**Kick-off: powered rehabilitation glove for home use**

People whose hand is limp after a stroke need hundreds of open-and-close repetitions a day, and few can see a therapist that often. We want a powered training glove with a table-top control unit, sold by an online brand at about $119. Build cost should stay near $35 at 20,000 sets a year. Most returns in this trade come from parcel damage and from gloves that nobody can get onto a limp hand.

What it must do:
- Fit a right hand, size L, with a longest finger of 100 mm from knuckle to tip. A helper must be able to put it on.
- Open and close all five fingers. Each of the four fingers curls at least 200 degrees over its three knuckles, against a limp finger's weight, taken as 30 g at the fingertip.
- Complete a stroke in 6 s or less at the fastest setting.
- Let the user leave any finger out, and let the sound hand lead the weak one.
- Warm the back of the hand, never above 42 °C.
- Free the hand if power fails.

Limits:
- Control unit within 150 x 140 x 90 mm; complete set under 1 kg.
- The hand can rest 0.9 m from the unit.
- 5 V and 10 W from a plug-in adapter with NEMA 1-15 blades and a 5.5 x 2.1 mm barrel plug; 2 hours' running away from the mains.
- Dry indoor use. The packed set survives a 1 m drop.

Pack a soft ball to grip and a few loose straps.

We mould plastics and rubber, machine, bend sheet metal, cut and sew textiles, and assemble electronics. Suppliers cover castings, extrusions, springs, printing and standard components. Our blow moulder runs only stiff bottle grades.

---

**What a limp finger asks for**

The longest finger, held straight out, needs 0.03 kg x 9.81 x 0.1 m = 0.029 N m at its base knuckle. That is little torque, but it is needed in both directions and over 200 degrees or more. The drive must also follow knuckles whose exact places I don't know.

**Air instead of cables**

On a 12 mm lever, a cable would need only 0.029 / 0.012 = 2.4 N. But opening and closing take two cables a finger, so ten cables would cross the wrist, with five geared motors to wind them. Rigid links with pins would have to match each wearer's knuckles.

A bellows along the back of each finger does both jobs. Pressure lengthens it and curls the finger; vacuum shortens it and straightens the finger. It needs one soft tube and no pivots.

**One pump, five hand valves**

A pump for each finger would give separate control. One pump weighs 64 g, so four more add 256 g to a set of about 800 g and break the 1 kg limit. Five electric valves in the glove would add 5 x 0.2 = 1 A to a load of about 1.8 A, against the adapter's 2 A.

So one diaphragm pump feeds all five bellows, and each branch has a quarter-turn hand valve. This also serves the cost aim. Two solenoid valves choose pressure or vacuum, and strokes are timed without position sensors.

A third solenoid valve is open without power and lets the glove's line breathe. With power it blows off at 0.65 bar. A finger that is shut off can't reach this valve and would keep its air. So each hand valve, when shut, opens its finger to the room through a 1 mm port.

**Bellows, bands and cloth**

The bellows is 15 mm across its crests and 10 mm across its grooves, with a working area of about 107 mm². At 0.6 bar it pushes with 6.4 N, and at 0.45 bar of vacuum it pulls with 4.8 N. Its axis lies 12 mm above the middle of the cloth, which gives 0.077 and 0.058 N m before the folds' own spring.

Soft blow moulding would suit this shape, but our blow moulder can't run soft grades. I press the bellows in silicone of 65 Shore A over a mandrel, with 0.55 mm walls in the grooves.

A long bellows under pressure bows sideways like a slender column. A band therefore holds it to the cloth every 20.9 mm, leaving 12.9 mm free between bands. I estimate that such a span stays in line to 1.1 bar and round to 0.58 bar of vacuum. Resistance to bowing falls with the square of the span, so leaving out every second band would put it far below working pressure.

That makes 37 bands. Of these, 27 are open at the side, so the bellows pinches in. The ten end bands are closed, because they must squeeze the silicone neck onto its cap from all round. Two small acetal moulds cover all fingers.

The finger cloth is faced with woven nylon, warp along the finger, so the thrust bends the finger and doesn't stretch the glove. The bands are sewn on like buttons. A curled finger needs more length over its back, so it slides in a stretch-knit pocket at the tip.

**Torque at each knuckle**

Springing back, one pitch of folds takes about 0.0015 N m a degree. After that, the base knuckles of the four fingers keep 0.035 N m at the weaker end of their stroke. The little finger's outer two keep 0.024 N m, where the lever is much shorter. There are no bearings: the cloth bends, and the wearer's own joints guide it.

**Getting a limp hand in**

A closed glove would have to be pulled over the whole hand. This one opens along the thumb's side and under the wrist. A tab, two palm straps and a wrist strap are each sewn at one end and close by hook and loop. The fingers still have to be slid into their pockets.

**Hose, wires and the wrist box**

One 1.1 m braided hose, 4 mm bore, runs to a box on the cuff. There a welded ABS distributor feeds five 3 mm tubes. The heater's four wires run beside the hose and are a tenth longer, so the hose takes any pull.

Hose and wires share one wide plug with a cut corner as its key. Two beaded tongues should hold it with about 10 N and let go under a harder tug.

**The control unit**

Base and upper shell are ABS mouldings with 2.5 mm walls, closed by four screws from below. A smoked polycarbonate panel hides the digits until they light, and carries six touch keys without openings.

For the parcel drop, the motor sits in foam under a clamp, and a padded wall stands between pump and battery. The valves lie on foam tape under snap hooks. The main board blocks a reversed plug or more than 5.7 V.

**Letting the sound hand lead**

A bend sensor on each finger would need five signals. One reed switch and one magnet on a bought knitted glove tell open from closed, over a two-wire lead. I estimate 4 mT at the reed with the finger straight and under 1 mT from 45 degrees; the switch closes at 2.5 and opens at 1.5 mT. That keeps the mirror glove cheap.

**Ball and straps**

The ball is 60 mm over its spikes. It is moulded in two TPE halves and welded, since a core could not be drawn from a closed ball. Two narrow straps and one wide strap with a sleeve are die-cut from loop fabric.

**Assembly and service**

All flat seams are sewn first, then bands and pockets go on. The bellows are pinched in and their caps pressed home. The heater film is bonded in after the last stitch, so no needle comes near it. Tubes go onto their barbs before the wrist box closes round them. A hand valve's sleeve also fits its lever half a turn wrong, which would block the port to the room. So each valve is shut and blown through from the finger's side before its tubes go on.

The unit opens with four screws. A faulty glove unplugs and is replaced whole, because heater and lining are bonded.

**Check against the brief**

- Unit size: met, 136 x 125 x 80 mm on its feet, within 150 x 140 x 90.
- Mass: about 800 g by estimate for unit, gloves and adapter; the complete set is to be weighed.
- Curl: missed on paper. By calculation the bellows bend 250 degrees on three fingers and 235 on the little finger, but at 200 degrees (3.5 rad), with joints only 5 mm under the cloth, a finger slides 3.5 x 5 = 17 mm, more than the 12 mm that its pocket leaves it. The pocket must reach further past the fingertip; how far is to be tried on hands.
- Limp finger: 0.035 N m covers the 0.029 N m of the finger alone. The glove finger's own weight, perhaps 15 g at 60 mm, adds 0.015 x 9.81 x 0.06 = 0.009 N m. Palm down and straight, that is covered only near the pump's stall, at 0.041 N m, so at working vacuum it is missed. Pressed with 10 degrees of bend a pitch, not 15, the bellows would keep 0.058 - 10 x 0.0015 = 0.043 N m, against 0.029 + 0.009 = 0.038 N m. The glove's weight and the folds' spring are estimates, so opening is to be tested, and so is closing at full curl, which gets weaker.
- Stroke: to be tested. Bellows and hose take about 0.13 L of free air, or 3 s at the pump's open flow of 2.5 L/min; the flow drops as pressure builds.
- Leaving fingers out: met, with a hand valve for each of the five.
- Sound hand leading: to be tested, since the field at the reed is an estimate.
- Heat: to be tested, also away from the sensors. The levels are 34, 36 and 38 °C. In a fault, an electronic cut-out on the film, with its own sensor, opens at 41 °C, give or take 1 degree, so at 41 + 1 = 42 °C at the latest; one for 45 °C would pass the limit by 3 degrees. It may open at 40 °C, so the levels stay 2 degrees below that, and the glove warms less. A bimetal switch strays by about 5 degrees and could trip at skin warmth.
- Power failure: met with a hand valve's lever at either stop, missed about halfway. A finger whose valve is open empties through the vent valve, and one that is shut off through its hand valve's third port. A curled bellows gives off about 12 mL of air; at only 10 m/s the port's 0.79 mm² pass 7.9 mL a second, which takes 12 / 7.9 = 1.5 s. About halfway, the valve shuts every way and the finger keeps its air. Its sleeve needs a groove that opens the finger to the room before the feed shuts; until then the instructions must say to turn it fully.
- Reach: met, 1.1 m of hose for 0.9 m.
- Supply: the adapter has the NEMA 1-15 blades and the 5.5 x 2.1 mm plug. The load is 1.8 A at 5 V plus 0.5 W for the speaker, 9.5 W in all. That is close to 10 W for estimated currents, so the draw is to be measured late in a pressure stroke with the heater on.
- Running time: met on paper. At the battery's 3.7 V the load falls to about 1.5 A, or 1.6 A with the speaker. Two hours with the heater always on then take 3.2 Ah of a new battery's 4.0; an aged one needs the heater off for part of the time.
- Ball and straps: met, one TPE ball and three straps.
- Fit on a size L hand, fitting by a helper, and the 1 m drop: to be tested.
- Cost: not costed; parts and labour must be added up against the $35 before release. The single pump, hand valves, timed strokes, shared band moulds and single reed switch serve it.

Two weak spots remain. The fingertip pushes with only 0.035 / 0.1 = 0.35 N, too little for a spastic finger. The folds' margin under vacuum is small: 0.58 bar against the pump's 0.5, so they must be tried at the pump's stall before release.

**To be done next**

The model below has none of these changes yet. All hold up release, since the glove must open and curl a finger fully, and free it:

1. Bellows: the bend a pitch has to suit both strokes. At 10 degrees, a base knuckle curled to 85 keeps only 0.077 - 0.0015 x (85 - 20) / 2 = 0.028 N m for closing. Each finger's cloth and pocket must then follow the new bend.
2. Pockets: their length past the fingertip, from trials on hands.
3. Hand valves: the groove in the sleeve, so that no place of the lever traps air.

design.py (build123d, millimetres) builds the pieces and their assembly, and ends with product, the parts list, where each made piece names the folder of its shop programs. Its other words: bodies: what moves as one, the first standing still; joins: how the copies of a body hold; joints: a tree, each at 0 in the pose drawn; holds_by: the pair that keeps a setting, or hand, or load; stops: copies that meet at the end of a range; cables: drawn only; order: each copy with the way it comes from, and how far; show: about six seconds of the product at work; beside: lies by the product; tube: a soft hose that may be pinched shut; flexes: a piece that bends as the hinge; slings: cloth or cord fast to two bodies; bends: pressed aside as the other moves; in_place: wound, tied or threaded where it sits; limbs: a latch, tab or flap that bends as part of its piece; yearly: how many are made in a year; spec: the ratings, loads, sizes and flows of such a product; drives: what moves each axis; tools: tool points with their payload. Part 1 of 3:

FILE: design.py
"""Pneumatic hand rehabilitation glove: pump unit, training glove, mirror glove, ball, straps and adapter."""
import functools
import math

from build123d import *


DRAFT, RIB_DRAFT = 1, 0.5
UP, DOWN = (Align.CENTER, Align.CENTER, Align.MIN), (Align.CENTER, Align.CENTER, Align.MAX)
FLIP = Rot(0, 180, 0)

# ---- Air line: 3 x 5 tubes and a 4 x 7 hose, each stretched over a barb (bore, stem, crest)
TUBE, HOSE = (5, 3.2), (7, 4.2)  # outside, bore as fitted
TUBE_BARB, HOSE_BARB, BARB_L, SHORT_BARB = (1.6, 3.5, 3.9), (2.4, 4.5, 5), 7.5, 6.5
WORK_BAR, MOST_BAR = (0.6, 0.45), (0.65, 0.5)  # pressure and vacuum at work, and where the vent valve blows off and the pump stalls
STROKE_S = 5  # seconds for the fastest stroke

# ---- Pump unit: a rounded foot that flows into a squarer, sloping panel (half width, half depth, fullness)
FOOT_OVAL, TOP_OVAL = (68, 62.5, 2.35), (58, 48, 2.9)
UNDER, SEAM, WALL, BELLY = 2, 20, 2.5, 11  # the underside and its seam
FLOOR = UNDER + WALL
TOP_Y, TOP_Z, TILT = -4, 66, 12
TOP = Pos(0, TOP_Y, TOP_Z) * Rot(TILT, 0, 0)
DECK, LAND, WINDOW = 2, 0.8, (86, 77, 15)  # frame under the panel
LIP_H, LIP_IN, LIP_T, LIP_PLAY = 2.4, 1.35, 1.05, 0.2  # half lap at the seam
POSTS, POST_TOP = [(x, TOP_Y + y) for x in (-47, 47) for y in (-27, 27)], 44
FEET = [(x, y) for x in (-30, 30) for y in (-39, 39)]
FOOT_D, FOOT_H = 10, 3
PANEL_H, PANEL_T, CROWN_R, PANEL_EDGE = 6.5, 2, 500, 2.5
KEYS, KEY_D, KEY_DISH = [(-35.5, -11), (-18, -20), (0, -10.5), (0, -31), (18, -20), (35.5, -11)], 13, 0.3  # a shallow dish marks each printed key
SPRING_D, SPRING_L, SPRING_SEAT = 9, 7, 2.5  # touch springs
PCB = 1.6
DISPLAY, DISPLAY_Z = (83, 74, 14), SPRING_SEAT - SPRING_L - PCB
DISPLAY_SCREWS = [(-33, 28), (33, 28), (-31, -28), (31, -28)]
MASK_Y, MASK_H, MASK_WALL = 19, 6.5, 1.2  # two digits between two columns of lamps
MASK_COLUMNS, MASK_ROWS = (6, 3, 7, 3, 3, 3, 7, 3, 6), (3, 7, 3, 7, 3)
LINK_AT = (-8, 24)
MAIN_Z, MAIN_X, MAIN_Y, MAIN_CORNER = 43, (-55.8, 57.6), (-24, 17.5), 5  # main board
MAIN_TOP = MAIN_Z + PCB
MAIN_SCREWS = [(-49.5, -8), (-49.5, 8), (53.5, -18), (53.5, 10.5)]
SHELL_BOSSES, PILOT_L = [(x, y, POST_TOP) for x, y in POSTS], 9.5
PLUG_ROW = 5.3
MAIN_PLUGS = {"pump": (-29, 2, 0), "glove": (-15, 4, 0), "suction": (-1, 2, 0), "pressure": (15, 2, 0), "speaker": (37, 2, 0), "vent": (26, 2, 0),
              "link": (LINK_AT[0], 6, 180), "battery": (28, 3, 180)}  # x, poles, turn
JACK_PAD, JACK_FLOOR = 58.5, 59.7
DC_Z, DC_HOLE = MAIN_TOP + 6.5, 6.6  # barrel socket 5.5 x 2.1
MIRROR_Z, MIRROR_HOLE = MAIN_TOP + 2.5, 7.4  # 3.5 jack on the left side
DC_FRONT, DC_SLOTS = 13.7, [(0, 0, 0), (0, -6, 0), (4.7, -3, 90)]
JACK_TAGS, JACK_PEGS = [(2.3, 3.2), (2.3, 10.2), (-2.3, 11.3)], [(0, 1.6), (0, 8.6)]
DC_AT = Pos(MAIN_X[1] + 0.2 - DC_FRONT, 0, 0) * Rot(0, 0, 90)
JACK_AT = Pos(MAIN_X[0], 0, 0) * Rot(0, 0, -90)
PORT_W, PORT_H, PORT_Y, PORT_DEEP = 31, 14, -62.3, 9
PORT_FLANGE, FLANGE_T, FLANGE_PLAY = 7, 1.5, 0.15  # the socket's flange stands in two slots of the base
PORT_BACK, DUCT_Y, SOCKET_BACK = PORT_DEEP + 1.8, 11.4, 13.6  # behind the floor a duct branches off to the vent valve
AIR_X, AIR_Z, PINS_X = 7, SEAM + PORT_H / 2, -5
NOSE, NOSE_PLAY, NOSE_KEY, NOSE_DRAFT = (26, 10.6), 0.1, 2.8, 0.6  # the wide plug; one corner is cut, so that it enters one way only
SPIGOT_D, SPIGOT_Y = 4, 1.5  # the spigot enters before the pins
PINS, HEADER_L, PIN_SOCKET_L, TAIL_SLOT = (10.2, 2.5), 2.5, 8.5, (9, 1.3)  # 1 x 4 header and socket at 2.54; each stands on a shoulder
TONGUE_W, TONGUE_GAP, BEAD = 4, 1, 0.45  # two beaded tongues, bent 0.35 by 3 N each, hold the plug with 10 N
GRIP_L, GRIP_T, NOSE_L, NOSE_T = 22, 1.4, 8.5, 1.1
GRIP_END = NOSE_L + 1.5 + GRIP_L
O_RING = (3.8, 1)  # a radial seal, squeezed a fifth when the plug is on the spigot
PUMP_X, PUMP_Y, PUMP_D, PUMP_L, MOTOR_D, MOTOR_L, PUMP_PORTS = -27, 11, 27, 57, 24.4, 31, 5
SLEEVE_T, SLEEVE_L, SLEEVE_WRAP, CRADLES, CLAMP_SPAN, CLAMP_W, CLAMP_T = 1.5, 22, 350, (-20, -36), 20, 8, 2
CRADLE_R = MOTOR_D / 2 + 0.7 * SLEEVE_T  # cradles and clamp squeeze the foam by three tenths
CLAMP_SCREWS = [(PUMP_X + side * CLAMP_SPAN, CRADLES[0]) for side in (-1, 1)]
PILLARS = [(x, y, MAIN_Z, 3.7) for x, y in MAIN_SCREWS] + [(x, y, AIR_Z, 3) for x, y in CLAMP_SCREWS]  # x, y, top, radius
SOLENOIDS, SOLENOID, SOLENOID_Y = (AIR_X - 7, AIR_X + 7), (13, 27, 15), -1
VENT, VENT_X, VENT_Y = (12, 20, 13), 30.5, -26
COIL_TAGS = [(x, 12.5, SOLENOID[2] / 2) for x in (-3.5, 3.5)]
VENT_TAGS = [(x, 8.5, VENT[2] / 2) for x in (-3, 3)]
MOTOR_TAGS = [(x, -PUMP_L - 1.2, 4) for x in (-6, 6)]
WYE_Y, WYE_LEG, WYE_ANGLE = -33, 9, 35
WYE_WAYS = [(0, -1, 0), *[(side * math.sin(math.radians(WYE_ANGLE)), math.cos(math.radians(WYE_ANGLE)), 0) for side in (-1, 1)]]
BATTERY, BATTERY_Y, PAD_T = (68, 37, 18.5), 32, 1  # two 18650 cells side by side
BATTERY_PAD, VALVE_PAD, SMALL_PAD = (56, 26, PAD_T, 3), (27, 18, PAD_T, 2), (16, 9, PAD_T, 1.5)  # foam tape
# Each seat of the solenoid valves: its middle, and the width, length and height of what lies on it; a hook at each side catches over the steel frame
VALVE_SEATS = [(AIR_X, SOLENOID_Y + 4, SOLENOIDS[1] - SOLENOIDS[0] + SOLENOID[0], VALVE_PAD[1], SOLENOID[2]), (VENT_X, VENT_Y, VENT[0], SMALL_PAD[0], VENT[2])]
SEAT_T, CLIP_W, CLIP_T, CLIP_BARB, CLIP_PLAY, CLIP_WINDOW = 2, 6, 1.5, 0.7, 0.2, 3
PUMP_STOP = (14, 23)  # from and to which height the wall between the pump's head and the battery is padded
SPEAKER_AT, SPEAKER_D, SPEAKER_H = (40, -3), 28, 5
GRILLE = [(0, 1), (4.5, 6), (9, 12)]  # radius and count of each ring of holes

# ---- Training glove. Each finger lies on an arc: where it starts, its heading, rise and roll, and how many pitches of its bellows bend for each knuckle
FINGERS = {"thumb": ((-192.5, 56, 39), 10, 0, -80, (2, 2)), "index": ((-165, 75, 70), -13.5, 43, -3, (2, 2.5, 1.5)), "middle": ((-143, 80, 78), -13, 37, -3, (2, 2.5, 1.5)),
           "ring": ((-124, 75, 76), -13, 38, -3, (2, 2.5, 1.5)), "little": ((-101, 70, 81), -13, 25, 0, (2, 2, 1))}
FINGER_SWEEPS, THUMB_SWEEPS, PITCH_SWEEP = (85, 100, 65), (50, 70), 50  # knuckle by knuckle, from straight, and the most that one pitch gives
ARC_R, BEND, ROOT = 80, 15, 1  # a pitch bends by BEND; the first ROOT pitches are fast to the back of the hand
PITCH = ARC_R * math.radians(BEND)
PITCHES = {finger: ROOT + round(sum(sizes[4])) for finger, sizes in FINGERS.items()}
TAPE_END, POCKET = 3, 2  # in pitches: the root tape ends under this band, and the pocket reaches so far back from the last one
CREST_R, GROOVE_R, NECK_R, FOLDS, CREST_ROUND, GROOVE_ROUND = 7.5, 5, 5.6, 5, 0.85, 0.45
SKIN, CREST_T, NECK_T = 0.55, 0.85, 1.15  # walls; the grooves stretch by half as the bellows is blown off its mandrel
FOLD_RATE = 0.0015  # N m a degree with which the folds of one pitch spring back; held at both ends, they stay in line to 1.1 bar and round to -0.58
BAND_W, BAND_MOUTH, LIFT, SOLE = 8, 8, 11, (14, 1.3)  # a band opens toward the thumb's side, and the soft neck is pinched through its mouth; the two end bands are closed
LAND_Y = BAND_W / 2 + 0.1  # half a neck's length
EAR_L, STITCH_D, STITCH_PITCH = 7.2, 1.5, (7, 11)  # a sole reaches past its ring, and is sewn on through four holes like a button
CAP_BARB, CAP_BARB_L, CAP_FLANGE = (7, 9.3, 9.9), 11, 1.5  # bore, stem, crest: the stem squeezes a neck against its end band by a sixth, and the crest, led in at 18 degrees, snaps behind that band
CAP_PILOT = (11.36, 1.5)  # a cap's pilot is pressed into its end band, and the neck ends against it
CAP_L, INLET_REACH = 9.5, LAND_Y + CAP_FLANGE + SHORT_BARB
CLOTH, LINING, FILM = 2, 1.5, 0.4
# A fingertip's width and height, and how far it reaches past the last band. A straight finger lies 38 deep in its pocket, and slides to the knit end as it curls
FINGER_TIP, LITTLE_TIP, THUMB_TIP = (18.5, 21, 26), (18.5, 19, 18), (24, 23, 26)
SHOULDER, POCKET_SEAM = 2.25, Pos(0, 0, -12) * Rot(9, 0, 0)  # a tip panel's edges are turned down, so that a presser foot runs along the pocket's seam clear of the bands
TAPE_W, CLOTH_TAIL = 15, 0.4  # a root tape starts so many pitches before its first band
CLOTH_R = ARC_R - LIFT - CLOTH  # the underside of a finger's cloth
HAND = Pos(-132, 4, 5) * Rot(0, 0, 8)
RIM, BACK_Y, PALM_Y, PALM_Z = 24.5, (19, 105), (26, 96), 10  # the palm
# The palm is cut away round the ball of the thumb, and the back is notched where the thumb comes out. Two straps of hook tape close over the gap:
# the web strap, between thumb and index finger, draws the knuckles in from 255 to 180 round
PALM_EDGE, THUMB_NOTCH = ((-10, 48), (36, 78)), (80, 42, 2)  # x and y of the cut's two corners; from which y and to which z the notch reaches, and its corner
HEEL_Y, HEEL_X = (28, 46), 28
WEB_AT, WEB_W, WEB_BEND = (20, 87.5), 11, 4  # where the slack web strap leaves the palm's level
WEB_FLAT, WEB_RUN, WEB_SLOPE, WEB_LAP = 30, 48, 32, 8
# The back of the hand: at each y its distance from the rim's middle, every 15 degrees from the little finger's side to the thumb's
HAND_ROWS = [(14, (39, 38.5, 30, 20.5, 17.5, 16, 15.5, 16, 17.5, 20.5, 30, 38.5, 39)),
             (28, (39.5, 39, 30.5, 21, 18, 16, 15.5, 16, 18, 21, 30, 38.5, 39.5)),
             (42, (46, 44.5, 39, 30, 23, 18.5, 17.5, 18, 20, 25, 33.5, 38.5, 40.5)),
             (56, (55, 56, 57.5, 47.5, 29.5, 23, 21.5, 21.5, 23.5, 29.5, 38, 40.5, 41)),
             (70, (60.5, 62, 69.5, 58.5, 34.5, 31, 27.5, 26.5, 27, 32.5, 39.5, 40.5, 41)),
             (84, (64.5, 66.5, 75, 64, 48, 41, 37.5, 36, 37.5, 38.5, 38.5, 37.5, 37.5)),
             (98, (65, 67, 77, 64.5, 55, 48, 45, 44, 45.5, 41, 35, 31, 31)),
             (112, (65.5, 67.5, 71, 69, 64, 55, 48.5, 48, 47, 40.5, 34.5, 28, 20))]
HEATER_BOX, FILM_TAIL, LINING_BOX = ((-16, 34), (48, 92)), ((-4, 7), (20, 50)), ((-21, 40), (19, 98))
TAB_Y, TAB_X = (30, 54), 22
CUFF_W, CUFF_Y, CUFF_Z, CUFF_BEND = 82, (-15, 26), (23, 42), 14
WRIST_Y, WRIST_Z, WRIST_BEND, WRIST_LAP = (4, 26), 9, 13, 70  # strap and flap are each sewn so many degrees over one shoulder of the cuff
WRIST_REACH, WRIST_PAD = 26, (70, BACK_Y[0] - CUFF_Y[0], LINING, 2)  # they pass each other under the wrist, and close by hook and loop; a pad covers plate and wires
WRIST_W, WRIST_RISE = CUFF_W + 2 * CLOTH, CUFF_Z[1] - CUFF_BEND - WRIST_Z
BOX_W, BOX_D, BOX_H, BOX_CORNER, BOX_WALL = 56, 34, 15, 11, 1.6
MANIFOLD = HAND * Pos(0, 0, CUFF_Z[1] + BOX_H / 2)
OUTLETS, THUMB_OUT, HOSE_IN, WIRE_IN = [13 * (k - 1.5) for k in range(4)], -5, 9, 1.5
BOX_SCREWS, WIRE_HOLE, WIRE_D = [(-19, -9), (19, -9)], (WIRE_IN, -9), 2
CUFF_HOLES = [*[(5, at) for at in BOX_SCREWS], (3.2, WIRE_HOLE)]
BACKING, BACKING_T, HEAD_SEAT, WIRE_GROOVE = (47, 9), 3, 1.1, (2.6, 2)
COLLAR_D, COLLAR_H = 4.6, 0.8 * CLOTH  # the screws clamp through collars, and the cuff is squeezed a fifth
TIE_W, TIE_T, TIE_HEAD = 2.5, 1, (5, 4.7, 3.6)  # cable ties that take the pull off hose and wires
CHAMBER, CHAMBER_Y, CHAMBER_T = (47, 11.4), (-2, 4), 1.3
CHAMBER_BACK = CHAMBER_Y[0] - CHAMBER_T
REAR_BARBS = [(THUMB_OUT, TUBE_BARB), (HOSE_IN, HOSE_BARB)]
# The hand valves hang in their tubes, staggered so that the levers pass one another
VALVES = {"thumb": ((-189, 21, 37), -2, 3, -140), "index": ((-164, 44, 56), 15, 6, 7), "middle": ((-147, 52, 60), -1, 29, 8),
          "ring": ((-128, 46, 62), -6, 15, 7), "little": ((-107, 42, 65), -22, 35, 19)}
VALVE_D, VALVE_H, COCK_D, LEVER_L, LEVER_T, VALVE_TURN = 9, 10, 6, 24, 3, 90
STOP_LUG, STOP_H, VALVE_BORE, VALVE_PLAY, CAP_PIN = 45, 2, 1.8, 0.15, 3
BLEED = 1  # the third port, through which a finger that is shut off opens to the room
JOURNAL_D, SHANK_D, SHANK_FLATS, SHANK_L = COCK_D - 2 * VALVE_PLAY, 4.2, 3.6, 6.6
COCK_SEAL = (6.3, 4.6)  # a greased sleeve that turns with the lever; bore and shank squeeze its wall by a sixth, and it fills four fifths of its gland
VALVE_REACH = VALVE_D / 2 + BARB_L - 0.5
THUMB_LOOP = [(-133, -26, 53), (-144, -36, 49), (-166, -27, 44), (-184, -6, 39)]
HOSE_DROP = [(-121.5, -21, 48.5), (-122, -22, 35), (-119, -14, 19), (-113, 1, 10.8), (-109, 17, 10.5)]
COIL_AT, COIL, COIL_PITCH, COIL_ANGLES = (-145, 60), (44, 58), 9, range(-390, 901, 30)  # 1.1 m of hose under the hand
HOSE_HOOK = [(-163, 39, 4), (-151, 28, 5), (-139, 30, 6.5)]
WIRE_DROP = [(-6, -1, 0), (-2, -5, 0), (4, -3, -2), (5, -1, 0), (5, 2, -3)]  # from the hose, as the wires go round to its outside
WIRE_HOOK = [(-170, 54, 2), (-169, 50, 10), (-163, 35, 9), (-153, 31, 10), (-144, 34, 10)]
PLUG_AT = Pos(-142, 79, PORT_H / 2) * Rot(0, 0, 180)

# ---- What lies beside them
BALL_AT, BALL_R, BALL_T, SPIKE_L, SPIKE_R = (-25, 116), 24, 2.2, 6, (2.3, 0.9)
BALL_LAP = (0.9, 1.2)  # tongue on one side of the seam and rebate on the other
SPIKE_RINGS = [(0, 26), (14, 25), (28, 23), (42, 19), (56, 14), (70, 9), (83, 3)]  # latitude, count
KNIT_AT, KNIT_T, KNIT_CUFF = Pos(66, 96, 0), 7, (84, 40)
KNIT_PALM = [(-41, 34), (40, 34), (51, 66), (50, 92), (28, 106), (30, 132), (3, 150), (-58, 120), (-56, 86), (-51, 62)]
KNIT_FINGERS = [((-46, 112), (-63, 163), 22), ((-28, 122), (-42, 175), 24), ((-8, 128), (-22, 188), 25), ((17, 116), (21, 179), 25), ((38, 70), (48, 136), 25)]
SENSOR_AT = KNIT_AT * Pos(-9, 146, KNIT_T) * Rot(0, 0, 13)
SENSOR, SENSOR_Y, KEEPER, KEEPER_Y, SENSOR_T = (8.5, 10, 6), -6, (8, 9, 5.5), 18.5, 1.2
STALK, STALK_Y, STALK_Z = (6.6, 18, 4.5), 3.2, 1.5  # it holds the reed out over the knuckle, and the knit under it is free to stretch
SENSOR_FLANGE, SENSOR_STITCH = (16, 10), (12.2, 5)  # the cover is sewn to the knit through four holes
RELIEF_D, RELIEF_NECK, RELIEF_COLLAR, RELIEF_L = 4.6, 3.2, 1.5, 5  # the lead's moulded relief has a collar on each side of the cover's wall
MAGNET, REED_Y = (4, 6), 3  # the bending finger carries the magnet down and away: 4 mT at the reed when straight, under 1 mT from 45 degrees
JACK_PLUG_AT = KNIT_AT * Pos(3, 141, KNIT_T + 3.5) * Rot(0, 0, 11)
LEAD_D, LEAD_HANK = 2.4, KNIT_AT * Pos(-2, 72, KNIT_T) * Rot(0, 0, -40)
NARROW, NARROW_AT, NARROW_HOOK = (15, 191), [((92.5, -15.5), 2.3), ((132.5, -0.5), 2.9)], (12, 24, 77)
WIDE, WIDE_AT, WIDE_HOOK = (27, 193), ((155.5, 194.5), 2.2), (19, 29, 72)
WRAP_L, WRAP_T, WRAP_ROOM, WRAP_SEAM, HOOK_T, HOOK_R = 63, 1.5, (29, 3), 0.6, 1, 3
ADAPTER, ADAPTER_AT = (43, 70, 32), Pos(217.5, 170.5, 0) * Rot(0, 0, -17.5)
BLADE, BLADE_PITCH, BLADE_Y = (1.5, 6.35, 16), 12.7, 22  # NEMA 1-15
DC_PLUG_AT, DC_NECK = Pos(208, -43, 5) * Rot(0, 0, 33) * Rot(0, -66, 0), 12  # a neck so long that the lead hangs clear of the shell's swell
CORD_D, CORD_HANK = 3.4, Pos(204, 27, 0) * Rot(0, 0, 39)


# ======== Helpers
def across(y=0, x=0, z=0):
    """A sketch plane square to Y; extruding it goes toward +Y."""
    return Plane((x, y, z), x_dir=(1, 0, 0), z_dir=(0, 1, 0))


def oval(a, b, n, inset=0):
    """A superellipse: n = 2 is an ellipse, and a larger n is squarer."""
    points = []
    for k in range(24):
        c, s = math.cos(math.radians(120 + 15 * k)), math.sin(math.radians(120 + 15 * k))
        r = (abs(c) ** n + abs(s) ** n) ** (-1 / n)
        points.append(((a - inset) * r * c, (b - inset) * r * s, 0))
    return Face(Wire([Edge.make_spline(points, periodic=True, parameters=list(range(25)))]))


def lofted(faces, ruled=False):
    return Solid.make_loft([face.outer_wire() for face in faces], ruled)


def cone(r0, r1, length, at=Plane.XY):
    return Solid.make_cone(r0, r1, length, at) if r0 != r1 else Solid.make_cylinder(r0, length, at)


def grown(r, length, at, draft=RIB_DRAFT):
    """A boss or a core pin of radius r at its free end, which widens by its draft."""
    return cone(r, r + length * math.tan(math.radians(draft)), length, at)


def barb(sizes, at, length=BARB_L):
    """A hose barb on a collar, from the plane at."""
    _, stem, crest = sizes
    outline = [(0, -0.5), (crest / 2 + 0.1, -0.5), (crest / 2 + 0.1, 0.5), (stem / 2, 0.5), (stem / 2, length - 3), (crest / 2, length - 3), (stem / 2, length), (0, length)]
    return at * Solid.revolve(Face(Wire.make_polygon([(r, 0, z) for r, z in outline])), 360, Axis.Z)


def bore(sizes, tip, side, length, x=0, more=0.0):
    """The drafted passage of a barb along Y: narrowest at its tip, from where it runs toward side."""
    return grown(sizes[0] / 2 + more, length, Plane((x, tip, 0), z_dir=(0, side, 0)), 0.6)


def rib(xs, ys, top, bottom=FLOOR - 1):
    """A drafted rib on the base's floor."""
    lean = (top - bottom) * math.tan(math.radians(RIB_DRAFT))
    corners = lambda d, z: Face(Wire.make_polygon([(xs[0] - d, ys[0] - d, z), (xs[1] + d, ys[0] - d, z), (xs[1] + d, ys[1] + d, z), (xs[0] - d, ys[1] + d, z)]))
    return lofted([corners(lean, bottom), corners(0, top)], True)


def block(xs, ys, zs):
    return Solid.make_box(xs[1] - xs[0], ys[1] - ys[0], zs[1] - zs[0], Plane((xs[0], ys[0], zs[0])))


def spot(place, x=0, y=0, z=0):
    return (place * Pos(x, y, z)).position


def way(place, x=0, y=0, z=0):
    return spot(place, x, y, z) - place.position


def aimed(at, heading, rise, roll):
    return Pos(*at) * Rot(0, 0, heading) * Rot(rise, 0, 0) * Rot(0, roll, 0)


# ======== Pump unit
@functools.cache
def shell_form(inset=0.0, drop=0.0):
    """The upper shell's skin, or the room inset inside it, which ends drop under the panel's seat."""
    faces = []
    for s in (-0.04, 0.25, 0.5, 0.75, 1.04):
        g = 0.1 * s + 0.9 * s * s
        a, b, n = (u + (v - u) * g for u, v in zip(FOOT_OVAL, (TOP_OVAL[0] + 0.4, TOP_OVAL[1] + 0.4, TOP_OVAL[2])))
        faces.append(Pos(0, TOP_Y * g, SEAM + (TOP_Z - SEAM) * s) * Rot(TILT * s, 0, 0) * oval(a, b, n, inset * (1 + 0.1 * s * s)))
    return lofted(faces).split(Plane(TOP).offset(-drop), Keep.BOTTOM).split(Plane.XY.offset(SEAM - 0.2 * inset))


@functools.cache
def base_form(inset=0.0):
    """The base's dish, or the room inset inside it."""
    faces = []
    for angle in (78, 60, 40, 20, 0):
        down = (SEAM - UNDER - inset) * math.sin(math.radians(angle)) / math.sin(math.radians(78))
        faces.append(Pos(0, 0, SEAM - down) * oval(*FOOT_OVAL, inset + 0.03 * down + (BELLY - 0.6 * inset) * (1 - math.cos(math.radians(angle)))))
    return lofted(faces)


def port_outline(play=0.0, below=0.0):
    """The glove socket's face: drafted sides and round upper corners."""
    w, h, lean = PORT_W / 2 + play, PORT_H / 2 + play, 0.3
    face = Face(Wire.make_polygon([(w, 0, -PORT_H / 2 - below), (-w, 0, -PORT_H / 2 - below), (lean - w, 0, h), (w - lean, 0, h)]))
    return face.fillet_2d(3, face.vertices().sort_by(Axis.Z)[-2:])


def port_notch():
    return Solid.extrude(Pos(0, -100, AIR_Z) * port_outline(0.1, 1), (0, 48, 0))


def jack_recess(side, z, hole, more=0.0):
    """The funnel and the hole in front of a jack; side is +1 on the right."""
    outline = [(JACK_PAD - 2, 0), (JACK_PAD - 2, hole / 2), (JACK_FLOOR, hole / 2), (JACK_FLOOR, 5), (JACK_FLOOR + 9, 8.6), (100, 8.6), (100, 0)]
    return Pos(0, 0, z) * Solid.revolve(Face(Wire.make_polygon([(side * (x - more), 0, -r - more * (r > 0)) for x, r in outline])), 360, Axis.X)


def boss_relief(x, y, z, more=0.0):
    """What is cored out of a boss from above, under the panel."""
    return grown(1.45 + more, 25, Plane((x, y, z + PILOT_L)), 0.6)


def make_shell():
    bosses = [grown(3, 40, Plane(at)) for at in SHELL_BOSSES]
    for side, z in ((1, DC_Z), (-1, MIRROR_Z)):  # flat pads in front of the jacks
        pad = Face(Wire.make_polygon([(side * (JACK_PAD + 0.01 * (DC_Z - h)), y, h) for y, h in ((-7.4, z - 8.4), (7.4, z - 8.4), (7.8, 80), (-7.8, 80))]))
        bosses.append(Solid.extrude(pad.fillet_2d(6.5, pad.vertices().sort_by(Axis.Z)[:2]), (side * 15, 0, 0)))
    with BuildPart() as shell:
        add(shell_form())
        add(shell_form(WALL, DECK), mode=Mode.SUBTRACT)
        add(lofted([TOP * oval(*TOP_OVAL, PANEL_T + 0.25), TOP * Pos(0, 0, LAND) * oval(*TOP_OVAL, PANEL_T + 0.6)], True))  # land that locates the panel
        for boss in bosses:
            add(boss & shell_form(WALL / 2, DECK / 2))
        with BuildSketch(Plane((0, TOP_Y, 45))):
            RectangleRounded(*WINDOW)
        extrude(amount=40, mode=Mode.SUBTRACT)
        for x, y, z in SHELL_BOSSES:
            add(grown(1.09, PILOT_L + 0.1, Plane((x, y, z + PILOT_L + 0.1), z_dir=(0, 0, -1)), 0.6), mode=Mode.SUBTRACT)  # pilot for a 2.9 screw
            add(boss_relief(x, y, z), mode=Mode.SUBTRACT)
        add(Solid.extrude(Pos(0, 0, SEAM - 1) * oval(*FOOT_OVAL, LIP_IN - LIP_PLAY), (0, 0, LIP_H + 1.2)), mode=Mode.SUBTRACT)
        add(port_notch(), mode=Mode.SUBTRACT)
        add(jack_recess(1, DC_Z, DC_HOLE), mode=Mode.SUBTRACT)
        add(jack_recess(-1, MIRROR_Z, MIRROR_HOLE), mode=Mode.SUBTRACT)
    return shell.part


def post_bore(x, y):
    """The screw's well in a post of the base."""
    return grown(3.1, POST_TOP, Plane((x, y, POST_TOP - WALL), z_dir=(0, 0, -1)))


def valve_seat(x, y, width, length, height, inset=0.0):
    """A flat plinth for solenoid valves and their pad, or the room inset under it."""
    half = width / 2 + CLIP_PLAY + SEAT_T + 0.3 - inset
    return rib((x - half, x + half), (y - length / 2 + inset, y + length / 2 - inset), AIR_Z - height / 2 - PAD_T - inset, UNDER - inset)


def valve_clips(x, y, width, length, height):
    """The two hooks of a seat, with a lead-in of 25 degrees; the pins cut their barbs free."""
    foot, top, inner = AIR_Z - height / 2 - PAD_T - 1, AIR_Z + height / 2, width / 2 + CLIP_PLAY
    nose = width / 2 - CLIP_BARB
    outline = [(nose, foot), (inner + CLIP_T + 0.2, foot), (inner + CLIP_T - 0.05, top + 3), (nose + 1.1, top + 3), (nose, top + 0.6)]
    span = rib((x - width, x + width), (y - CLIP_W / 2, y + CLIP_W / 2), top + 4)
    return [Solid.extrude(Face(Wire.make_polygon([(x + side * d, y - CLIP_W, z) for d, z in outline])), (0, 2 * CLIP_W, 0)) & span for side in (-1, 1)]


def clip_pins(x, y, width, length, height):
    """The room under each barb, which reaches down through the seat."""
    inner = width / 2 + CLIP_PLAY
    return [rib(sorted((x + side * (inner - CLIP_WINDOW), x + side * inner)), (y - CLIP_W / 2 - 0.3, y + CLIP_W / 2 + 0.3), AIR_Z + height / 2, AIR_Z - height / 2 - PAD_T - SEAT_T - 1) for side in (-1, 1)]


def make_base():
    inside = [grown(4.6, POST_TOP, Plane((x, y, POST_TOP), z_dir=(0, 0, -1))) for x, y in POSTS]
    inside += [grown(r, top, Plane((x, y, top), z_dir=(0, 0, -1))) for x, y, top, r in PILLARS]
    seat = cone(CRADLE_R, CRADLE_R, 60, across(-60, PUMP_X, AIR_Z))
    inside += [rib((PUMP_X - half, PUMP_X + half), (y - 0.6, y + 0.6), AIR_Z - 5) - seat for y, half in zip(CRADLES, (CLAMP_SPAN, 14))]
    inside += [valve_seat(*sizes) for sizes in VALVE_SEATS] + [clip for sizes in VALVE_SEATS for clip in valve_clips(*sizes)]
    bx, by = BATTERY[0] / 2 + 0.3, BATTERY_Y - BATTERY[1] / 2 - 0.3
    inside += [rib((-26, 26), (by - 1.2, by), 12)] + [rib(sorted((side * bx, side * (bx + 1.2))), (BATTERY_Y - 12, BATTERY_Y + 4), 14) for side in (-1, 1)]
    half = SMALL_PAD[0] / 2  # the pump's stop, and its two buttresses
    inside += [rib((PUMP_X - half - 0.3, PUMP_X + half + 0.3), (PUMP_Y + PAD_T, by), PUMP_STOP[1])]
    inside += [rib((PUMP_X + x - 0.6, PUMP_X + x + 0.6), (PUMP_Y - 6, by - 0.6), PUMP_STOP[0] - 0.5) for x in (0.5 - half, half - 0.5)]
    front, rear = PORT_Y + PORT_FLANGE - FLANGE_PLAY, PORT_Y + PORT_FLANGE + FLANGE_T + FLANGE_PLAY
    for side, top in ((-1, AIR_Z + 5), (1, AIR_Z - 3)):  # ribs before, under and behind the socket's flange; the vent tube passes over the right one
        inside += [rib(sorted((side * 16.3, side * x)), ys, z) for x, ys, z in ((21, (front - 1.6, front), AIR_Z + 2), (17.9, (-60, rear + 1), SEAM - 0.2), (17.9, (rear, rear + 6.5), top))]
    keep = base_form(WALL / 2) + block((-80, 80), (-80, 80), (SEAM - 1, 60))
    with BuildPart() as base:
        add(base_form())
        add(base_form(WALL), mode=Mode.SUBTRACT)
        lip = Solid.extrude(Pos(0, 0, SEAM) * (oval(*FOOT_OVAL, LIP_IN) - oval(*FOOT_OVAL, LIP_IN + LIP_T)).face(), (0, 0, LIP_H))
        add(lip - block((-PORT_W / 2 - 1, PORT_W / 2 + 1), (-80, -40), (SEAM - 1, 30)))
        for feature in inside:
            add(feature & keep)
        with Locations((*SPEAKER_AT, FLOOR)):  # seat and collar of the speaker
            Cylinder(SPEAKER_D / 2 + 1.4, 2.8, align=UP)
            Cylinder(SPEAKER_D / 2 - 2, 2.8, align=UP, mode=Mode.SUBTRACT)
            with Locations((0, 0, 1)):
                Cylinder(SPEAKER_D / 2 + 0.2, 2, align=UP, mode=Mode.SUBTRACT)
        with BuildSketch():  # grille, and the vents through which the pump breathes
            with Locations(SPEAKER_AT):
                for radius, count in GRILLE:
                    with PolarLocations(radius, count):
                        Circle(1.3)
            with Locations((PUMP_X, -2)), GridLocations(5, 0, 5, 1):
                SlotOverall(18, 2, rotation=90)
        extrude(amount=FLOOR + 0.5, mode=Mode.SUBTRACT)
        with Locations(*FEET):
            Cylinder(FOOT_D / 2 + 0.3, FOOT_H, align=UP, mode=Mode.SUBTRACT)
        for sizes in VALVE_SEATS:
            add([valve_seat(*sizes, SEAT_T), *clip_pins(*sizes)], mode=Mode.SUBTRACT)
        for x, y in POSTS:
            add(post_bore(x, y), mode=Mode.SUBTRACT)
            add(cone(1.6, 1.6, 4, Plane((x, y, POST_TOP - 3))), mode=Mode.SUBTRACT)
        for x, y, top, r in PILLARS:  # a pilot for a 2.9 screw above, and cored from below
            add(grown(1.09, PILOT_L, Plane((x, y, top - PILOT_L)), 0.6), mode=Mode.SUBTRACT)
            add(grown(r - 1.5, top, Plane((x, y, top - PILOT_L - 1.5), z_dir=(0, 0, -1)), 0.6), mode=Mode.SUBTRACT)
    return base.part


def crown(drop=0.0):
    """What lies under the panel's domed face, or drop below it."""
    r, rim = CROWN_R - drop, 80
    on = lambda x: (x, 0, PANEL_H - CROWN_R + math.sqrt(r * r - x * x))
    outline = Wire([Edge.make_three_point_arc(on(0), on(rim / 2), on(rim)), *Wire.make_polygon([on(rim), (rim, 0, -20), (0, 0, -20), on(0)], close=False).edges()])
    return Solid.revolve(Face(outline), 360, Axis.Z)


def panel_form(inset=0.0):
    return lofted([Pos(0, 0, -0.2 * inset) * oval(*TOP_OVAL, inset), Pos(0, 0, 10) * oval(*TOP_OVAL, inset + 0.5)], True) & crown(inset)


def make_panel():
    top = DISPLAY_Z + PCB
    with BuildPart() as panel:
        add(panel_form())
        fillet([e for e in panel.edges() if e.length > 50 and e.bounding_box().min.Z > 1 and e.bounding_box().size.Y > 20], PANEL_EDGE)
        add(panel_form(PANEL_T), mode=Mode.SUBTRACT)
        for x, y in KEYS:  # a finger dish on each key, and a seat for its spring
            add(cone(KEY_D / 2, KEY_D / 2, 10, Plane((x, y, 0))) - crown(KEY_DISH), mode=Mode.SUBTRACT)
            seat = cone(SPRING_D / 2 + 0.2, SPRING_D / 2 + 0.3, 5, Plane((x, y, SPRING_SEAT))) - cone(SPRING_D / 2 - 0.9, SPRING_D / 2 - 1, 5, Plane((x, y, SPRING_SEAT)))
            add(seat & crown(PANEL_T / 2))
        for x, y in DISPLAY_SCREWS:
            add(grown(2.3, 12, Plane((x, y, top))) & crown(PANEL_T / 2))
            add(cone(0.9, 0.85, 6.8, Plane((x, y, top))), mode=Mode.SUBTRACT)
    return panel.part


def mask_cells():
    """The light mask's cells by column and row: x, y, width, height."""
    def run(sizes):
        start = -(sum(sizes) + MASK_WALL * (len(sizes) - 1)) / 2
        return [(start + sum(sizes[:k]) + MASK_WALL * k + size / 2, size) for k, size in enumerate(sizes)]
    return {(i, j): (x, y, w, h) for i, (x, w) in enumerate(run(MASK_COLUMNS)) for j, (y, h) in enumerate(run(MASK_ROWS))}


def make_light_mask():
    with BuildPart() as mask:
        with BuildSketch():
            Rectangle(*(sum(sizes) + MASK_WALL * (len(sizes) + 1) for sizes in (MASK_COLUMNS, MASK_ROWS)))
        extrude(amount=MASK_H, taper=RIB_DRAFT + 0.1)
        lean = 2 * MASK_H * math.tan(math.radians(RIB_DRAFT + 0.1))
        add([lofted([Pos(x, y) * Face.make_rect(w, h), Pos(x, y, MASK_H) * Face.make_rect(w + lean, h + lean)], True) for x, y, w, h in mask_cells().values()], mode=Mode.SUBTRACT)
    return mask.part


def make_display_board():
    with BuildPart() as board:
        with BuildSketch():
            RectangleRounded(*DISPLAY)
            with Locations(*DISPLAY_SCREWS):
                Circle(1.2, mode=Mode.SUBTRACT)
        extrude(amount=PCB)
    return board.part


def make_main_board():
    with BuildPart() as board:
        with BuildSketch():
            with Locations((sum(MAIN_X) / 2, sum(MAIN_Y) / 2)):
                RectangleRounded(MAIN_X[1] - MAIN_X[0], MAIN_Y[1] - MAIN_Y[0], MAIN_CORNER)
            with Locations(*MAIN_SCREWS):
                Circle(1.6, mode=Mode.SUBTRACT)
            with Locations(*[DC_AT * Pos(x, y) * Rot(0, 0, turn) for x, y, turn in DC_SLOTS]):
                SlotOverall(3, 1, mode=Mode.SUBTRACT)
            with Locations(*[JACK_AT * Pos(*p) for p in JACK_TAGS]):
                Circle(0.8, mode=Mode.SUBTRACT)
            with Locations(*[JACK_AT * Pos(*p) for p in JACK_PEGS]):
                Circle(0.6, mode=Mode.SUBTRACT)
        extrude(amount=PCB)
    return board.part


def main_plug(name):
    """Where a connector stands on the main board; its mouth is toward its -y."""
    x, _, turn = MAIN_PLUGS[name]
    return Pos(x, MAIN_Y[1] - PLUG_ROW if turn else MAIN_Y[0] + PLUG_ROW, 0) * Rot(0, 0, turn)


def nose_outline(y, side, more=0.0):
    """The plug's nose across, with its keyed corner at the top on the pins' side."""
    w, h = NOSE[0] / 2 + more, NOSE[1] / 2 + more
    with BuildSketch(across(y)) as outline:
        RectangleRounded(2 * w, 2 * h, 2)
        with Locations((side * w, -h)):
            RegularPolygon(NOSE_KEY, 4, mode=Mode.SUBTRACT)
    return outline.sketch


def pin_pocket(x, shoulder, length):
    """A close pocket for a pin strip, which is pushed in from -y as far as the shoulder, and the slot behind it for the tails."""
    with BuildPart() as pocket:
        with BuildSketch(across(shoulder, x)):
            Rectangle(PINS[0] + 0.04, PINS[1] + 0.04)
        extrude(amount=-length - 0.1, taper=-NOSE_DRAFT)
        with BuildSketch(across(shoulder, x)):
            Rectangle(*TAIL_SLOT)
        extrude(amount=2)
    return pocket.part


def bead_windows(level):
    """The notches above and below in which the plug's beads catch."""
    half = TONGUE_W / 2 + 0.3
    return [block((-half, half), (PORT_FLANGE, SOCKET_BACK), sorted((side * level, side * PORT_H))) for side in (-1, 1)]


def duct_bore():
    tip = PORT_W / 2 - 0.5 + SHORT_BARB
    return grown(TUBE_BARB[0] / 2 - 0.1, tip - AIR_X, Plane((AIR_X, DUCT_Y, 0), z_dir=(1, 0, 0)), 0.6)


def make_glove_socket():
    with BuildPart() as socket:
        face = port_outline()
        add(lofted([Pos(0, -0.1, 0) * port_outline(-0.1, -0.1), Pos(0, PORT_FLANGE, 0) * face], True))
        split(bisect_by=Plane((0, 0, -PORT_H / 2), z_dir=(0, 1, -0.1)))  # the face leans with the shell
        with BuildSketch(across(PORT_FLANGE, z=0.5)):
            Rectangle(PORT_W + 6, PORT_H + 1)
        extrude(amount=FLANGE_T)
        with BuildSketch(across(PORT_FLANGE + FLANGE_T)):
            RectangleRounded(PORT_W - 1, PORT_H - 0.4, 2)
        extrude(amount=PORT_BACK - PORT_FLANGE - FLANGE_T)
        add(block((PINS_X - PINS[0] / 2 - 1.2, PINS_X + PINS[0] / 2 + 1.2), (PORT_DEEP, PORT_DEEP + HEADER_L + 1), (-2.4, 2.4)))
        add(block((AIR_X - 2.4, PORT_W / 2 - 0.5), (PORT_DEEP, SOCKET_BACK), (-2.4, 2.4)))
        extrude(nose_outline(0, -1, NOSE_PLAY), amount=PORT_DEEP, taper=NOSE_DRAFT, mode=Mode.SUBTRACT)
        add(grown(SPIGOT_D / 2, PORT_DEEP - SPIGOT_Y, across(SPIGOT_Y, AIR_X), 0.6))
        chamfer(socket.edges().filter_by(GeomType.CIRCLE).filter_by(lambda e: abs(e.radius - SPIGOT_D / 2) < 0.01 and abs(e.center().Y - SPIGOT_Y) < 0.01), 0.25)
        add([barb(TUBE_BARB, across(SOCKET_BACK, AIR_X), SHORT_BARB), barb(TUBE_BARB, Plane((PORT_W / 2 - 0.5, DUCT_Y, 0), z_dir=(1, 0, 0)), SHORT_BARB)])
        add([bore(TUBE_BARB, SOCKET_BACK + SHORT_BARB, -1, SOCKET_BACK + SHORT_BARB, AIR_X), duct_bore()], mode=Mode.SUBTRACT)
        add([pin_pocket(PINS_X, PORT_DEEP + HEADER_L, HEADER_L), *bead_windows(NOSE[1] / 2 - 0.3)], mode=Mode.SUBTRACT)
    return socket.part


def make_pump_sleeve():
    with BuildPart() as sleeve:  # a foam strip wrapped round the motor
        with BuildSketch(Plane.XY):
            with Locations((MOTOR_D / 2 + SLEEVE_T / 2, 0)):
                Rectangle(SLEEVE_T, SLEEVE_L)
        revolve(axis=Axis.Y, revolution_arc=SLEEVE_WRAP)
    return sleeve.part


def make_pump_clamp():
    with BuildPart() as clamp:
        with BuildSketch(across(-5)):
            Circle(CRADLE_R + CLAMP_T)
            with Locations((0, -CLAMP_T / 2)):
                Rectangle(2 * CLAMP_SPAN + 7, CLAMP_T)
            with Locations((0, 10)):
                Rectangle(60, 20, mode=Mode.SUBTRACT)
            Circle(CRADLE_R, mode=Mode.SUBTRACT)
        extrude(amount=10)
        with BuildSketch():
            RectangleRounded(2 * CLAMP_SPAN + 6.6, CLAMP_W, 2)
        extrude(amount=20, taper=DRAFT, mode=Mode.INTERSECT)
        with Locations((-CLAMP_SPAN, 0), (CLAMP_SPAN, 0)):
            Cylinder(1.6, 6, mode=Mode.SUBTRACT)
    return clamp.part


def pad(length, width, thick, corner):
    with BuildPart() as piece:
        with BuildSketch():
            RectangleRounded(length, width, corner)
        extrude(amount=thick)
    return piece.part


def make_battery_pad():
    return pad(*BATTERY_PAD)


def make_valve_pad():
    return pad(*VALVE_PAD)


def make_small_pad():
    return pad(*SMALL_PAD)


# ---- Bought parts of the pump unit
def make_pump_head():
    with BuildPart() as head:
        add(cone(PUMP_D / 2, PUMP_D / 2, PUMP_L - MOTOR_L, across(MOTOR_L - PUMP_L)))
        chamfer(head.edges().filter_by(GeomType.CIRCLE), 1)
        for y in (-6, -11):  # joints between cover, valve plate and crank case
            add(cone(20, 20, 0.6, across(y)) - cone(PUMP_D / 2 - 0.4, PUMP_D / 2 - 0.4, 0.6, across(y)), mode=Mode.SUBTRACT)
        for x in (-PUMP_PORTS, PUMP_PORTS):
            add(barb(TUBE_BARB, across(0, x)))
            add(cone(1, 1, BARB_L + 4, across(-4, x)), mode=Mode.SUBTRACT)
    return head.part


def make_pump_motor():
    with BuildPart() as motor:
        add(cone(MOTOR_D / 2, MOTOR_D / 2, MOTOR_L, across(-PUMP_L)))
        fillet(motor.edges().filter_by(GeomType.CIRCLE).sort_by(Axis.Y)[0], 1)
        add(cone(3.2, 3.2, 1.5, across(-PUMP_L - 1.5)))
        with Locations(*MOTOR_TAGS):
            Box(2, 2.4, 0.5)
    return motor.part


def make_solenoid_valve():
    w, long, h = SOLENOID
    with BuildPart() as valve:
        Box(w, long, h)
        with Locations((0, 3.5, 0)):  # the steel frame is open at the sides, round its coil
            Box(w, 17, h - 2.4, mode=Mode.SUBTRACT)
            Cylinder(6, 17, rotation=(90, 0, 0))
        add(barb(TUBE_BARB, across(long / 2), 6))
        add(barb(TUBE_BARB, Plane((0, -long / 2, 0), z_dir=(0, -1, 0)), 6))
        with Locations((0, 3.5 - long / 2, h / 2)):  # port to the room
            Cylinder(1.8, 3, align=UP)
            Cylinder(0.9, 6, mode=Mode.SUBTRACT)
        Cylinder(0.9, long + 12, rotation=(90, 0, 0), mode=Mode.SUBTRACT)
        with Locations(*COIL_TAGS):
            Box(1.6, 0.4, 2, align=UP)
    return valve.part


def make_vent_valve():
    w, long, h = VENT
    with BuildPart() as valve:
        Box(w, long, h)
        Box(w, 13, h - 2.4, mode=Mode.SUBTRACT)
        Cylinder(5.2, 13, rotation=(90, 0, 0))
        add(barb(TUBE_BARB, Plane((0, -long / 2, 0), z_dir=(0, -1, 0)), 6))
        add(cone(0.9, 0.9, 9, across(-long / 2 - 6)), mode=Mode.SUBTRACT)  # as far as the seat; open, it lets the air out along its plunger
        with Locations(*VENT_TAGS):
            Box(1.6, 0.4, 2, align=UP)
    return valve.part


def make_wye():
    with BuildPart() as wye:
        Sphere(2.6, rotation=(0, 0, 10))
        for leg in WYE_WAYS:
            add(barb(TUBE_BARB, Plane((0, 0, 0), z_dir=leg), WYE_LEG))
        Sphere(1.3, rotation=(0, 0, 10), mode=Mode.SUBTRACT)
        for leg in WYE_WAYS:
            add(cone(0.9, 0.9, WYE_LEG, Plane((0, 0, 0), z_dir=leg)), mode=Mode.SUBTRACT)
    return wye.part


def make_battery():
    with BuildPart() as pack:
        with BuildSketch(Plane.YZ):
            SlotOverall(*BATTERY[1:])
        extrude(amount=BATTERY[0] / 2, both=True)
        fillet([e for e in pack.edges() if e.bounding_box().size.X < 0.1], 1.5)
    return pack.part


def make_speaker():
    with BuildPart() as speaker:  # rim on z = 0, magnet upward
        with BuildSketch(Plane.XZ):
            Polygon((0, 1.2), (5, 2), (12, 0.5), (12, 0), (SPEAKER_D / 2, 0), (SPEAKER_D / 2, 1.1), (11.7, 1.1), (11.4, 3.1), (6.75, 3.1), (6.75, SPEAKER_H), (0, SPEAKER_H), align=None)
        revolve(axis=Axis.Z)
        with Locations((0, -9, 3.1)):
            Box(6, 3.4, 0.8, align=UP)
    return speaker.part


def make_touch_spring():
    with BuildPart() as spring:
        Cylinder(SPRING_D / 2, SPRING_L, align=UP)
        Cylinder(SPRING_D / 2 - 0.5, SPRING_L, align=UP, mode=Mode.SUBTRACT)
    return spring.part


def make_connector(poles):
    """A side-entry PH socket, 2.0 pitch, with its keyed plug in it."""
    with BuildPart() as connector:
        add(block((-poles - 1.95, poles + 1.95), (-4.4, 1.6), (0, 5.5)))
        add(block((-poles - 0.9, poles + 0.9), (-6.4, -4.4), (0.4, 4.9)))
        add(block((-0.6, 0.6), (-6.4, -4.4), (4.9, 5.5)))
    return connector.part


def make_dc_socket():
    with BuildPart() as socket:
        add(block((-4.5, 4.5), (-DC_FRONT, 3.5 - DC_FRONT), (0, 11)))
        add(block((-4.5, 4.5), (-DC_FRONT, 0.8), (0, 6.5)))
        add(cone(4.05, 4.05, DC_FRONT + 0.8, across(-DC_FRONT, z=6.5)))
        add(cone(3.2, 3.2, 9.5, across(-DC_FRONT, z=6.5)), mode=Mode.SUBTRACT)
        add(cone(1, 1, 9, across(1 - DC_FRONT, z=6.5)))
        with Locations(*[Pos(x, y) * Rot(0, 0, turn) for x, y, turn in DC_SLOTS]):
            Box(2.4, 0.5, 7)
    return socket.part


def make_jack_socket():
    with BuildPart() as socket:
        add(block((-3.05, 3.05), (0, 12.1), (0, 5)))
        add(cone(2.4, 2.4, 2, across(-2, z=2.5)))
        add(cone(1.8, 1.8, 14.5, across(-2, z=2.5)), mode=Mode.SUBTRACT)
        with Locations(*JACK_TAGS):
            Box(0.3, 1.2, 2.5, align=DOWN)
        with Locations(*JACK_PEGS):
            Cylinder(0.55, 1, align=DOWN)
    return socket.part


def make_pin_header():
    with BuildPart() as header:
        add(block((-PINS[0] / 2, PINS[0] / 2), (0, HEADER_L), (-PINS[1] / 2, PINS[1] / 2)))
        with Locations((0, -0.25, 0)), GridLocations(2.54, 0, 4, 1):
            Box(0.64, 11.5, 0.64)
    return header.part


def make_pin_socket():
    with BuildPart() as socket:
        add(block((-PINS[0] / 2, PINS[0] / 2), (0, PIN_SOCKET_L), (-PINS[1] / 2, PINS[1] / 2)))
        with GridLocations(2.54, 0, 4, 1):
            Box(0.9, 13, 0.9, mode=Mode.SUBTRACT)
        with Locations((0, 10, 0)), GridLocations(2.54, 0, 4, 1):
            Box(0.6, 3, 0.3)
    return socket.part


def make_screw(d, length):
    """Pan head thread-forming screw with a cross recess."""
    r, h = 0.95 * d, 0.83 * d
    with BuildPart() as screw:
        with BuildSketch(Plane.XZ):
            Polygon((0, -length), (0.1 * d, -length), (d / 2, 0.8 * d - length), (d / 2, 0), (r, 0), (r, 0.55 * h), (0.65 * r, h), (0, h), align=None)
        revolve(axis=Axis.Z)
        with Locations(Pos(0, 0, h), Pos(0, 0, h) * Rot(0, 0, 90)):
            Box(d, 0.22 * d, h, mode=Mode.SUBTRACT)
    return screw.part


def make_foot():
    with BuildPart() as foot:
        Cone(0.42 * FOOT_D, FOOT_D / 2, FOOT_H, align=DOWN)
    return foot.part


def tube(start, out, end, into, through=(), sizes=TUBE, grips=(6.5, 6.5)):
    """A soft tube as it lies, from one barb's tip (pointing out) to another's; grips are the lengths that are pushed on."""
    start, out, end, into = (Vector(v) for v in (start, out, end, into))
    with BuildPart() as piece:
        with BuildLine() as path:
            Line(start - out * grips[0], start)
            add(Edge.make_spline([start, *map(Vector, through), end], tangents=[out, into], scale=False))
            Line(end, end + into * grips[1])
        with BuildSketch(Plane(start - out * grips[0], z_dir=out)):
            Circle(sizes[0] / 2)
            Circle(sizes[1] / 2, mode=Mode.SUBTRACT)
        sweep(path=path.wire())
    return piece.part


def make_pump_tube(k):
    """From the pump's inlet (0) to the suction valve, or from its outlet (1) to the pressure valve."""
    x0, x1, turn = PUMP_X + PUMP_PORTS * (1 - 2 * k), SOLENOIDS[k], PUMP_Y + BARB_L
    with BuildPart() as piece:
        with BuildLine(Plane.XY.offset(AIR_Z)) as path:
            Line((x0, PUMP_Y + 1), (x0, turn))
            ThreePointArc((x0, turn), ((x0 + x1) / 2, turn + (x1 - x0) / 2), (x1, turn))
            Line((x1, turn), (x1, SOLENOID_Y + SOLENOID[1] / 2 + 0.5))
        with BuildSketch(across(PUMP_Y + 1, x0, AIR_Z)):
            Circle(TUBE[0] / 2)
            Circle(TUBE[1] / 2, mode=Mode.SUBTRACT)
        sweep(path=path.wire())
    return piece.part


def make_wye_tube(k):
    leg = Vector(WYE_WAYS[1 + k])
    return tube((SOLENOIDS[k], SOLENOID_Y - SOLENOID[1] / 2 - 6, AIR_Z), (0, -1, 0), Vector(AIR_X, WYE_Y, AIR_Z) + leg * WYE_LEG, -leg, grips=(5.5, 4.8))


def make_socket_tube():
    with BuildPart() as piece:
        y0, y1 = PORT_Y + SOCKET_BACK + 0.5, WYE_Y - 3
        add(cone(TUBE[0] / 2, TUBE[0] / 2, y1 - y0, across(y0)))
        add(cone(TUBE[1] / 2, TUBE[1] / 2, y1 - y0, across(y0)), mode=Mode.SUBTRACT)
    return piece.part


def make_vent_tube():
    return tube((PORT_W / 2 - 0.5 + SHORT_BARB, PORT_Y + DUCT_Y, AIR_Z), (1, 0, 0), (VENT_X, VENT_Y - VENT[1] / 2 - 6, AIR_Z), (0, 1, 0), grips=(6, 5.5))

# ======== Training glove
def along_arc(k):
    """k pitches further along a finger."""
    return Pos(0, 0, -ARC_R) * Rot(-BEND * k, 0, 0) * Pos(0, 0, ARC_R)


def station(finger, k):
    """k pitches from a finger's inlet: y along the bellows, -z toward the cloth."""
    return aimed(*FINGERS[finger][:4]) * along_arc(k)


def middle_joint(pitches):
    """The pitch at which a bellows of this length has its origin: over the finger's middle joint."""
    return max(pitches - POCKET, TAPE_END + 1) - 0.5


def bellows_form(pitches, inside=False, past=0.0):
    """A bellows' skin, or the room inside it: a neck at every pitch, and round folds between the necks. past lengthens both ends."""
    wall, neck, end = SKIN * inside, NECK_R - NECK_T * inside, past - CAP_PILOT[1]
    fold = (PITCH - 2 * (LAND_Y + CREST_ROUND)) / (FOLDS - 1)
    bead = lambda r, half, side: Edge.make_three_point_arc((r, -half), (r + side * half, 0), (r, half))
    crest = bead(CREST_R - CREST_ROUND - (CREST_T - SKIN) * inside, CREST_ROUND - wall, 1)
    groove = bead(GROOVE_R + GROOVE_ROUND, GROOVE_ROUND + wall, -1)
    rings = []  # where along the arc, and the outline in radius and y
    for k in range(pitches + 1):
        rings.append((k, Edge.make_line((neck, -LAND_Y - (wall if k else end)), (neck, LAND_Y + (wall if k < pitches else end)))))
        if k < pitches:
            rings += [(k + 0.5 + (j - FOLDS + 1) * fold / 2 / PITCH, groove if j % 2 else crest) for j in range(2 * FOLDS - 1)]
    rings = [(along_arc(k - middle_joint(pitches)), outline) for k, outline in rings]
    rims = [[place * Edge.make_circle(p.X, across(p.Y)) for p in (outline @ 0, outline @ 1)] for place, outline in rings]
    faces = [place * Face.revolve(outline, 360, Axis.Y) for place, outline in rings]
    flanks = [Face.make_surface_from_curves(before[1], after[0]) for before, after in zip(rims, rims[1:])]
    return Solid(Shell([Face(Wire(rims[0][0])), *faces, *flanks, Face(Wire(rims[-1][1]))])).fix()


def make_bellows(pitches):
    # One tube for a finger, pressed over a mandrel in silicone of 65 Shore A (4.4 MPa): the shop blows nothing that is soft enough
    with BuildPart() as bellows:
        add(bellows_form(pitches))
        add(bellows_form(pitches, True, 1), mode=Mode.SUBTRACT)
    return bellows.part


def band_mouth(y):
    """Where a band's ring is open: the mouth flares as a lead-in, and has draft."""
    throat, half = math.sqrt(NECK_R ** 2 - (BAND_MOUTH / 2) ** 2), BAND_MOUTH / 2 + abs(y) * math.tan(math.radians(DRAFT))
    return Face(Wire.make_polygon([(-throat - d, y, side * (half + d / 3)) for d, side in ((-1, 1), (5, 1), (5, -1), (-1, -1))]))


def stitch_holes():
    return [cone(STITCH_D / 2, STITCH_D / 2, 30, Plane((i * STITCH_PITCH[0] / 2, j * STITCH_PITCH[1] / 2, SOLE[1] - LIFT - 0.1), z_dir=(0, 0, -1))) for i in (-1, 1) for j in (-1, 1)]


def make_end_band():
    with BuildPart() as band:  # a closed ring, which holds the neck on its cap all round
        with BuildSketch(across()):  # ring, stem and sole
            Circle(CREST_R + 0.1)
            with Locations((0, LIFT - 2.5)):
                Rectangle(3, 4.6)
            with Locations((0, LIFT + 0.1 - SOLE[1] / 2)):
                Rectangle(*SOLE)
        extrude(amount=BAND_W / 2, both=True, taper=DRAFT)
        add([grown(NECK_R, BAND_W, Plane((0, 0, 0), z_dir=(0, side, 0)), 0.6) for side in (-1, 1)], mode=Mode.SUBTRACT)
        with BuildSketch(across(z=SOLE[1] / 2 - LIFT - 0.1)):  # the ears
            Rectangle(SOLE[0] - 1, SOLE[1] - 0.02)
        extrude(amount=EAR_L, both=True, taper=0.55)
        add(stitch_holes(), mode=Mode.SUBTRACT)
    return band.part


def make_band():
    with BuildPart() as band:
        add(make_end_band())
        add(lofted([band_mouth(y) for y in (-BAND_W, 0, BAND_W)], True), mode=Mode.SUBTRACT)
    return band.part


def cap_spigot(side):
    """A cap's barbed spigot, from the band's outer face into the neck, toward side."""
    _, stem, crest = (d / 2 for d in CAP_BARB)
    pilot, catch = CAP_PILOT[0] / 2, 2 * LAND_Y + SKIN + 0.05
    outline = [(0, -0.5), (pilot, -0.5), (pilot, CAP_PILOT[1] - 0.4), (pilot - 0.3, CAP_PILOT[1]), (stem, CAP_PILOT[1]), (stem, catch), (crest, catch), (NECK_R - NECK_T - 0.2, CAP_BARB_L), (0, CAP_BARB_L)]
    return Solid.revolve(Face(Wire.make_polygon([(r, side * (y - LAND_Y), 0) for r, y in outline])), 360, Axis.Y)


def cap_hollow(side, depth, more=0.0):
    """The bore of a spigot, which ends depth behind its root."""
    return bore(CAP_BARB, -side * (LAND_Y + depth), side, CAP_BARB_L + depth + 1, more=more - 0.15)


def make_inlet_cap():
    with BuildPart() as cap:  # its flange bears on the first band
        add(cone(CREST_R - 0.8, CREST_R - 0.2, CAP_FLANGE, across(-LAND_Y - CAP_FLANGE)))
        add(cap_spigot(1))
        add(barb(TUBE_BARB, Plane((0, -LAND_Y - CAP_FLANGE, 0), z_dir=(0, -1, 0)), SHORT_BARB))
        add([cap_hollow(1, 0), bore(TUBE_BARB, -INLET_REACH, 1, SHORT_BARB + 2)], mode=Mode.SUBTRACT)
    return cap.part


def make_tip_cap():
    with BuildPart() as cap:  # its dome bears on the last band
        with BuildSketch() as outline:
            Polygon((0, LAND_Y), (CREST_R - 0.5, LAND_Y), (CREST_R - 0.9, CAP_L), (0, CAP_L), align=None)
            fillet(outline.vertices().group_by(Axis.Y)[-1].sort_by(Axis.X)[-1], 4)
        revolve(axis=Axis.Y)
        add(cap_spigot(-1))
        add(cap_hollow(-1, CAP_L - 1.8 - LAND_Y), mode=Mode.SUBTRACT)
    return cap.part


def arc_strip(width, pitches):
    # A finger's tape and panels are faced with woven nylon, warp along the finger: they bend, but give under 2 % at 10 N
    with BuildPart() as strip:
        with BuildSketch(across()):
            with Locations((0, LIFT + CLOTH / 2)):
                Rectangle(width, CLOTH)
        revolve(axis=Axis((0, 0, -ARC_R), (-1, 0, 0)), revolution_arc=BEND * pitches)
    return strip.part


def make_root_tape():
    return arc_strip(TAPE_W, CLOTH_TAIL + TAPE_END)


def make_finger_panel(finger):
    return arc_strip(FINGER_TIP[0], PITCHES[finger] - POCKET - TAPE_END)


def finger_form(size, inset=0.0):
    """A gloved finger's end, or the room inset inside it: round over the last knuckle, and straight beyond the last band. The pocket's seam lies on z = 0."""
    width, height, length = size
    with BuildPart() as form:
        with BuildSketch(Plane.XY.offset(-inset)):
            SlotOverall(2 * (length - inset), width - 2 * inset, rotation=90)
        extrude(amount=2 * inset - height)
        fillet(form.faces().sort_by(Axis.Z)[0].edges(), width / 2 - 0.75 - inset)
        fillet(form.faces().sort_by(Axis.Z)[-1].edges(), SHOULDER - inset)
        split(bisect_by=across())
        revolve(form.faces().sort_by(Axis.Y)[0], Axis((0, 0, LIFT - ARC_R), (1, 0, 0)), 2 * BEND * POCKET)
    return POCKET_SEAM.inverse() * form.part
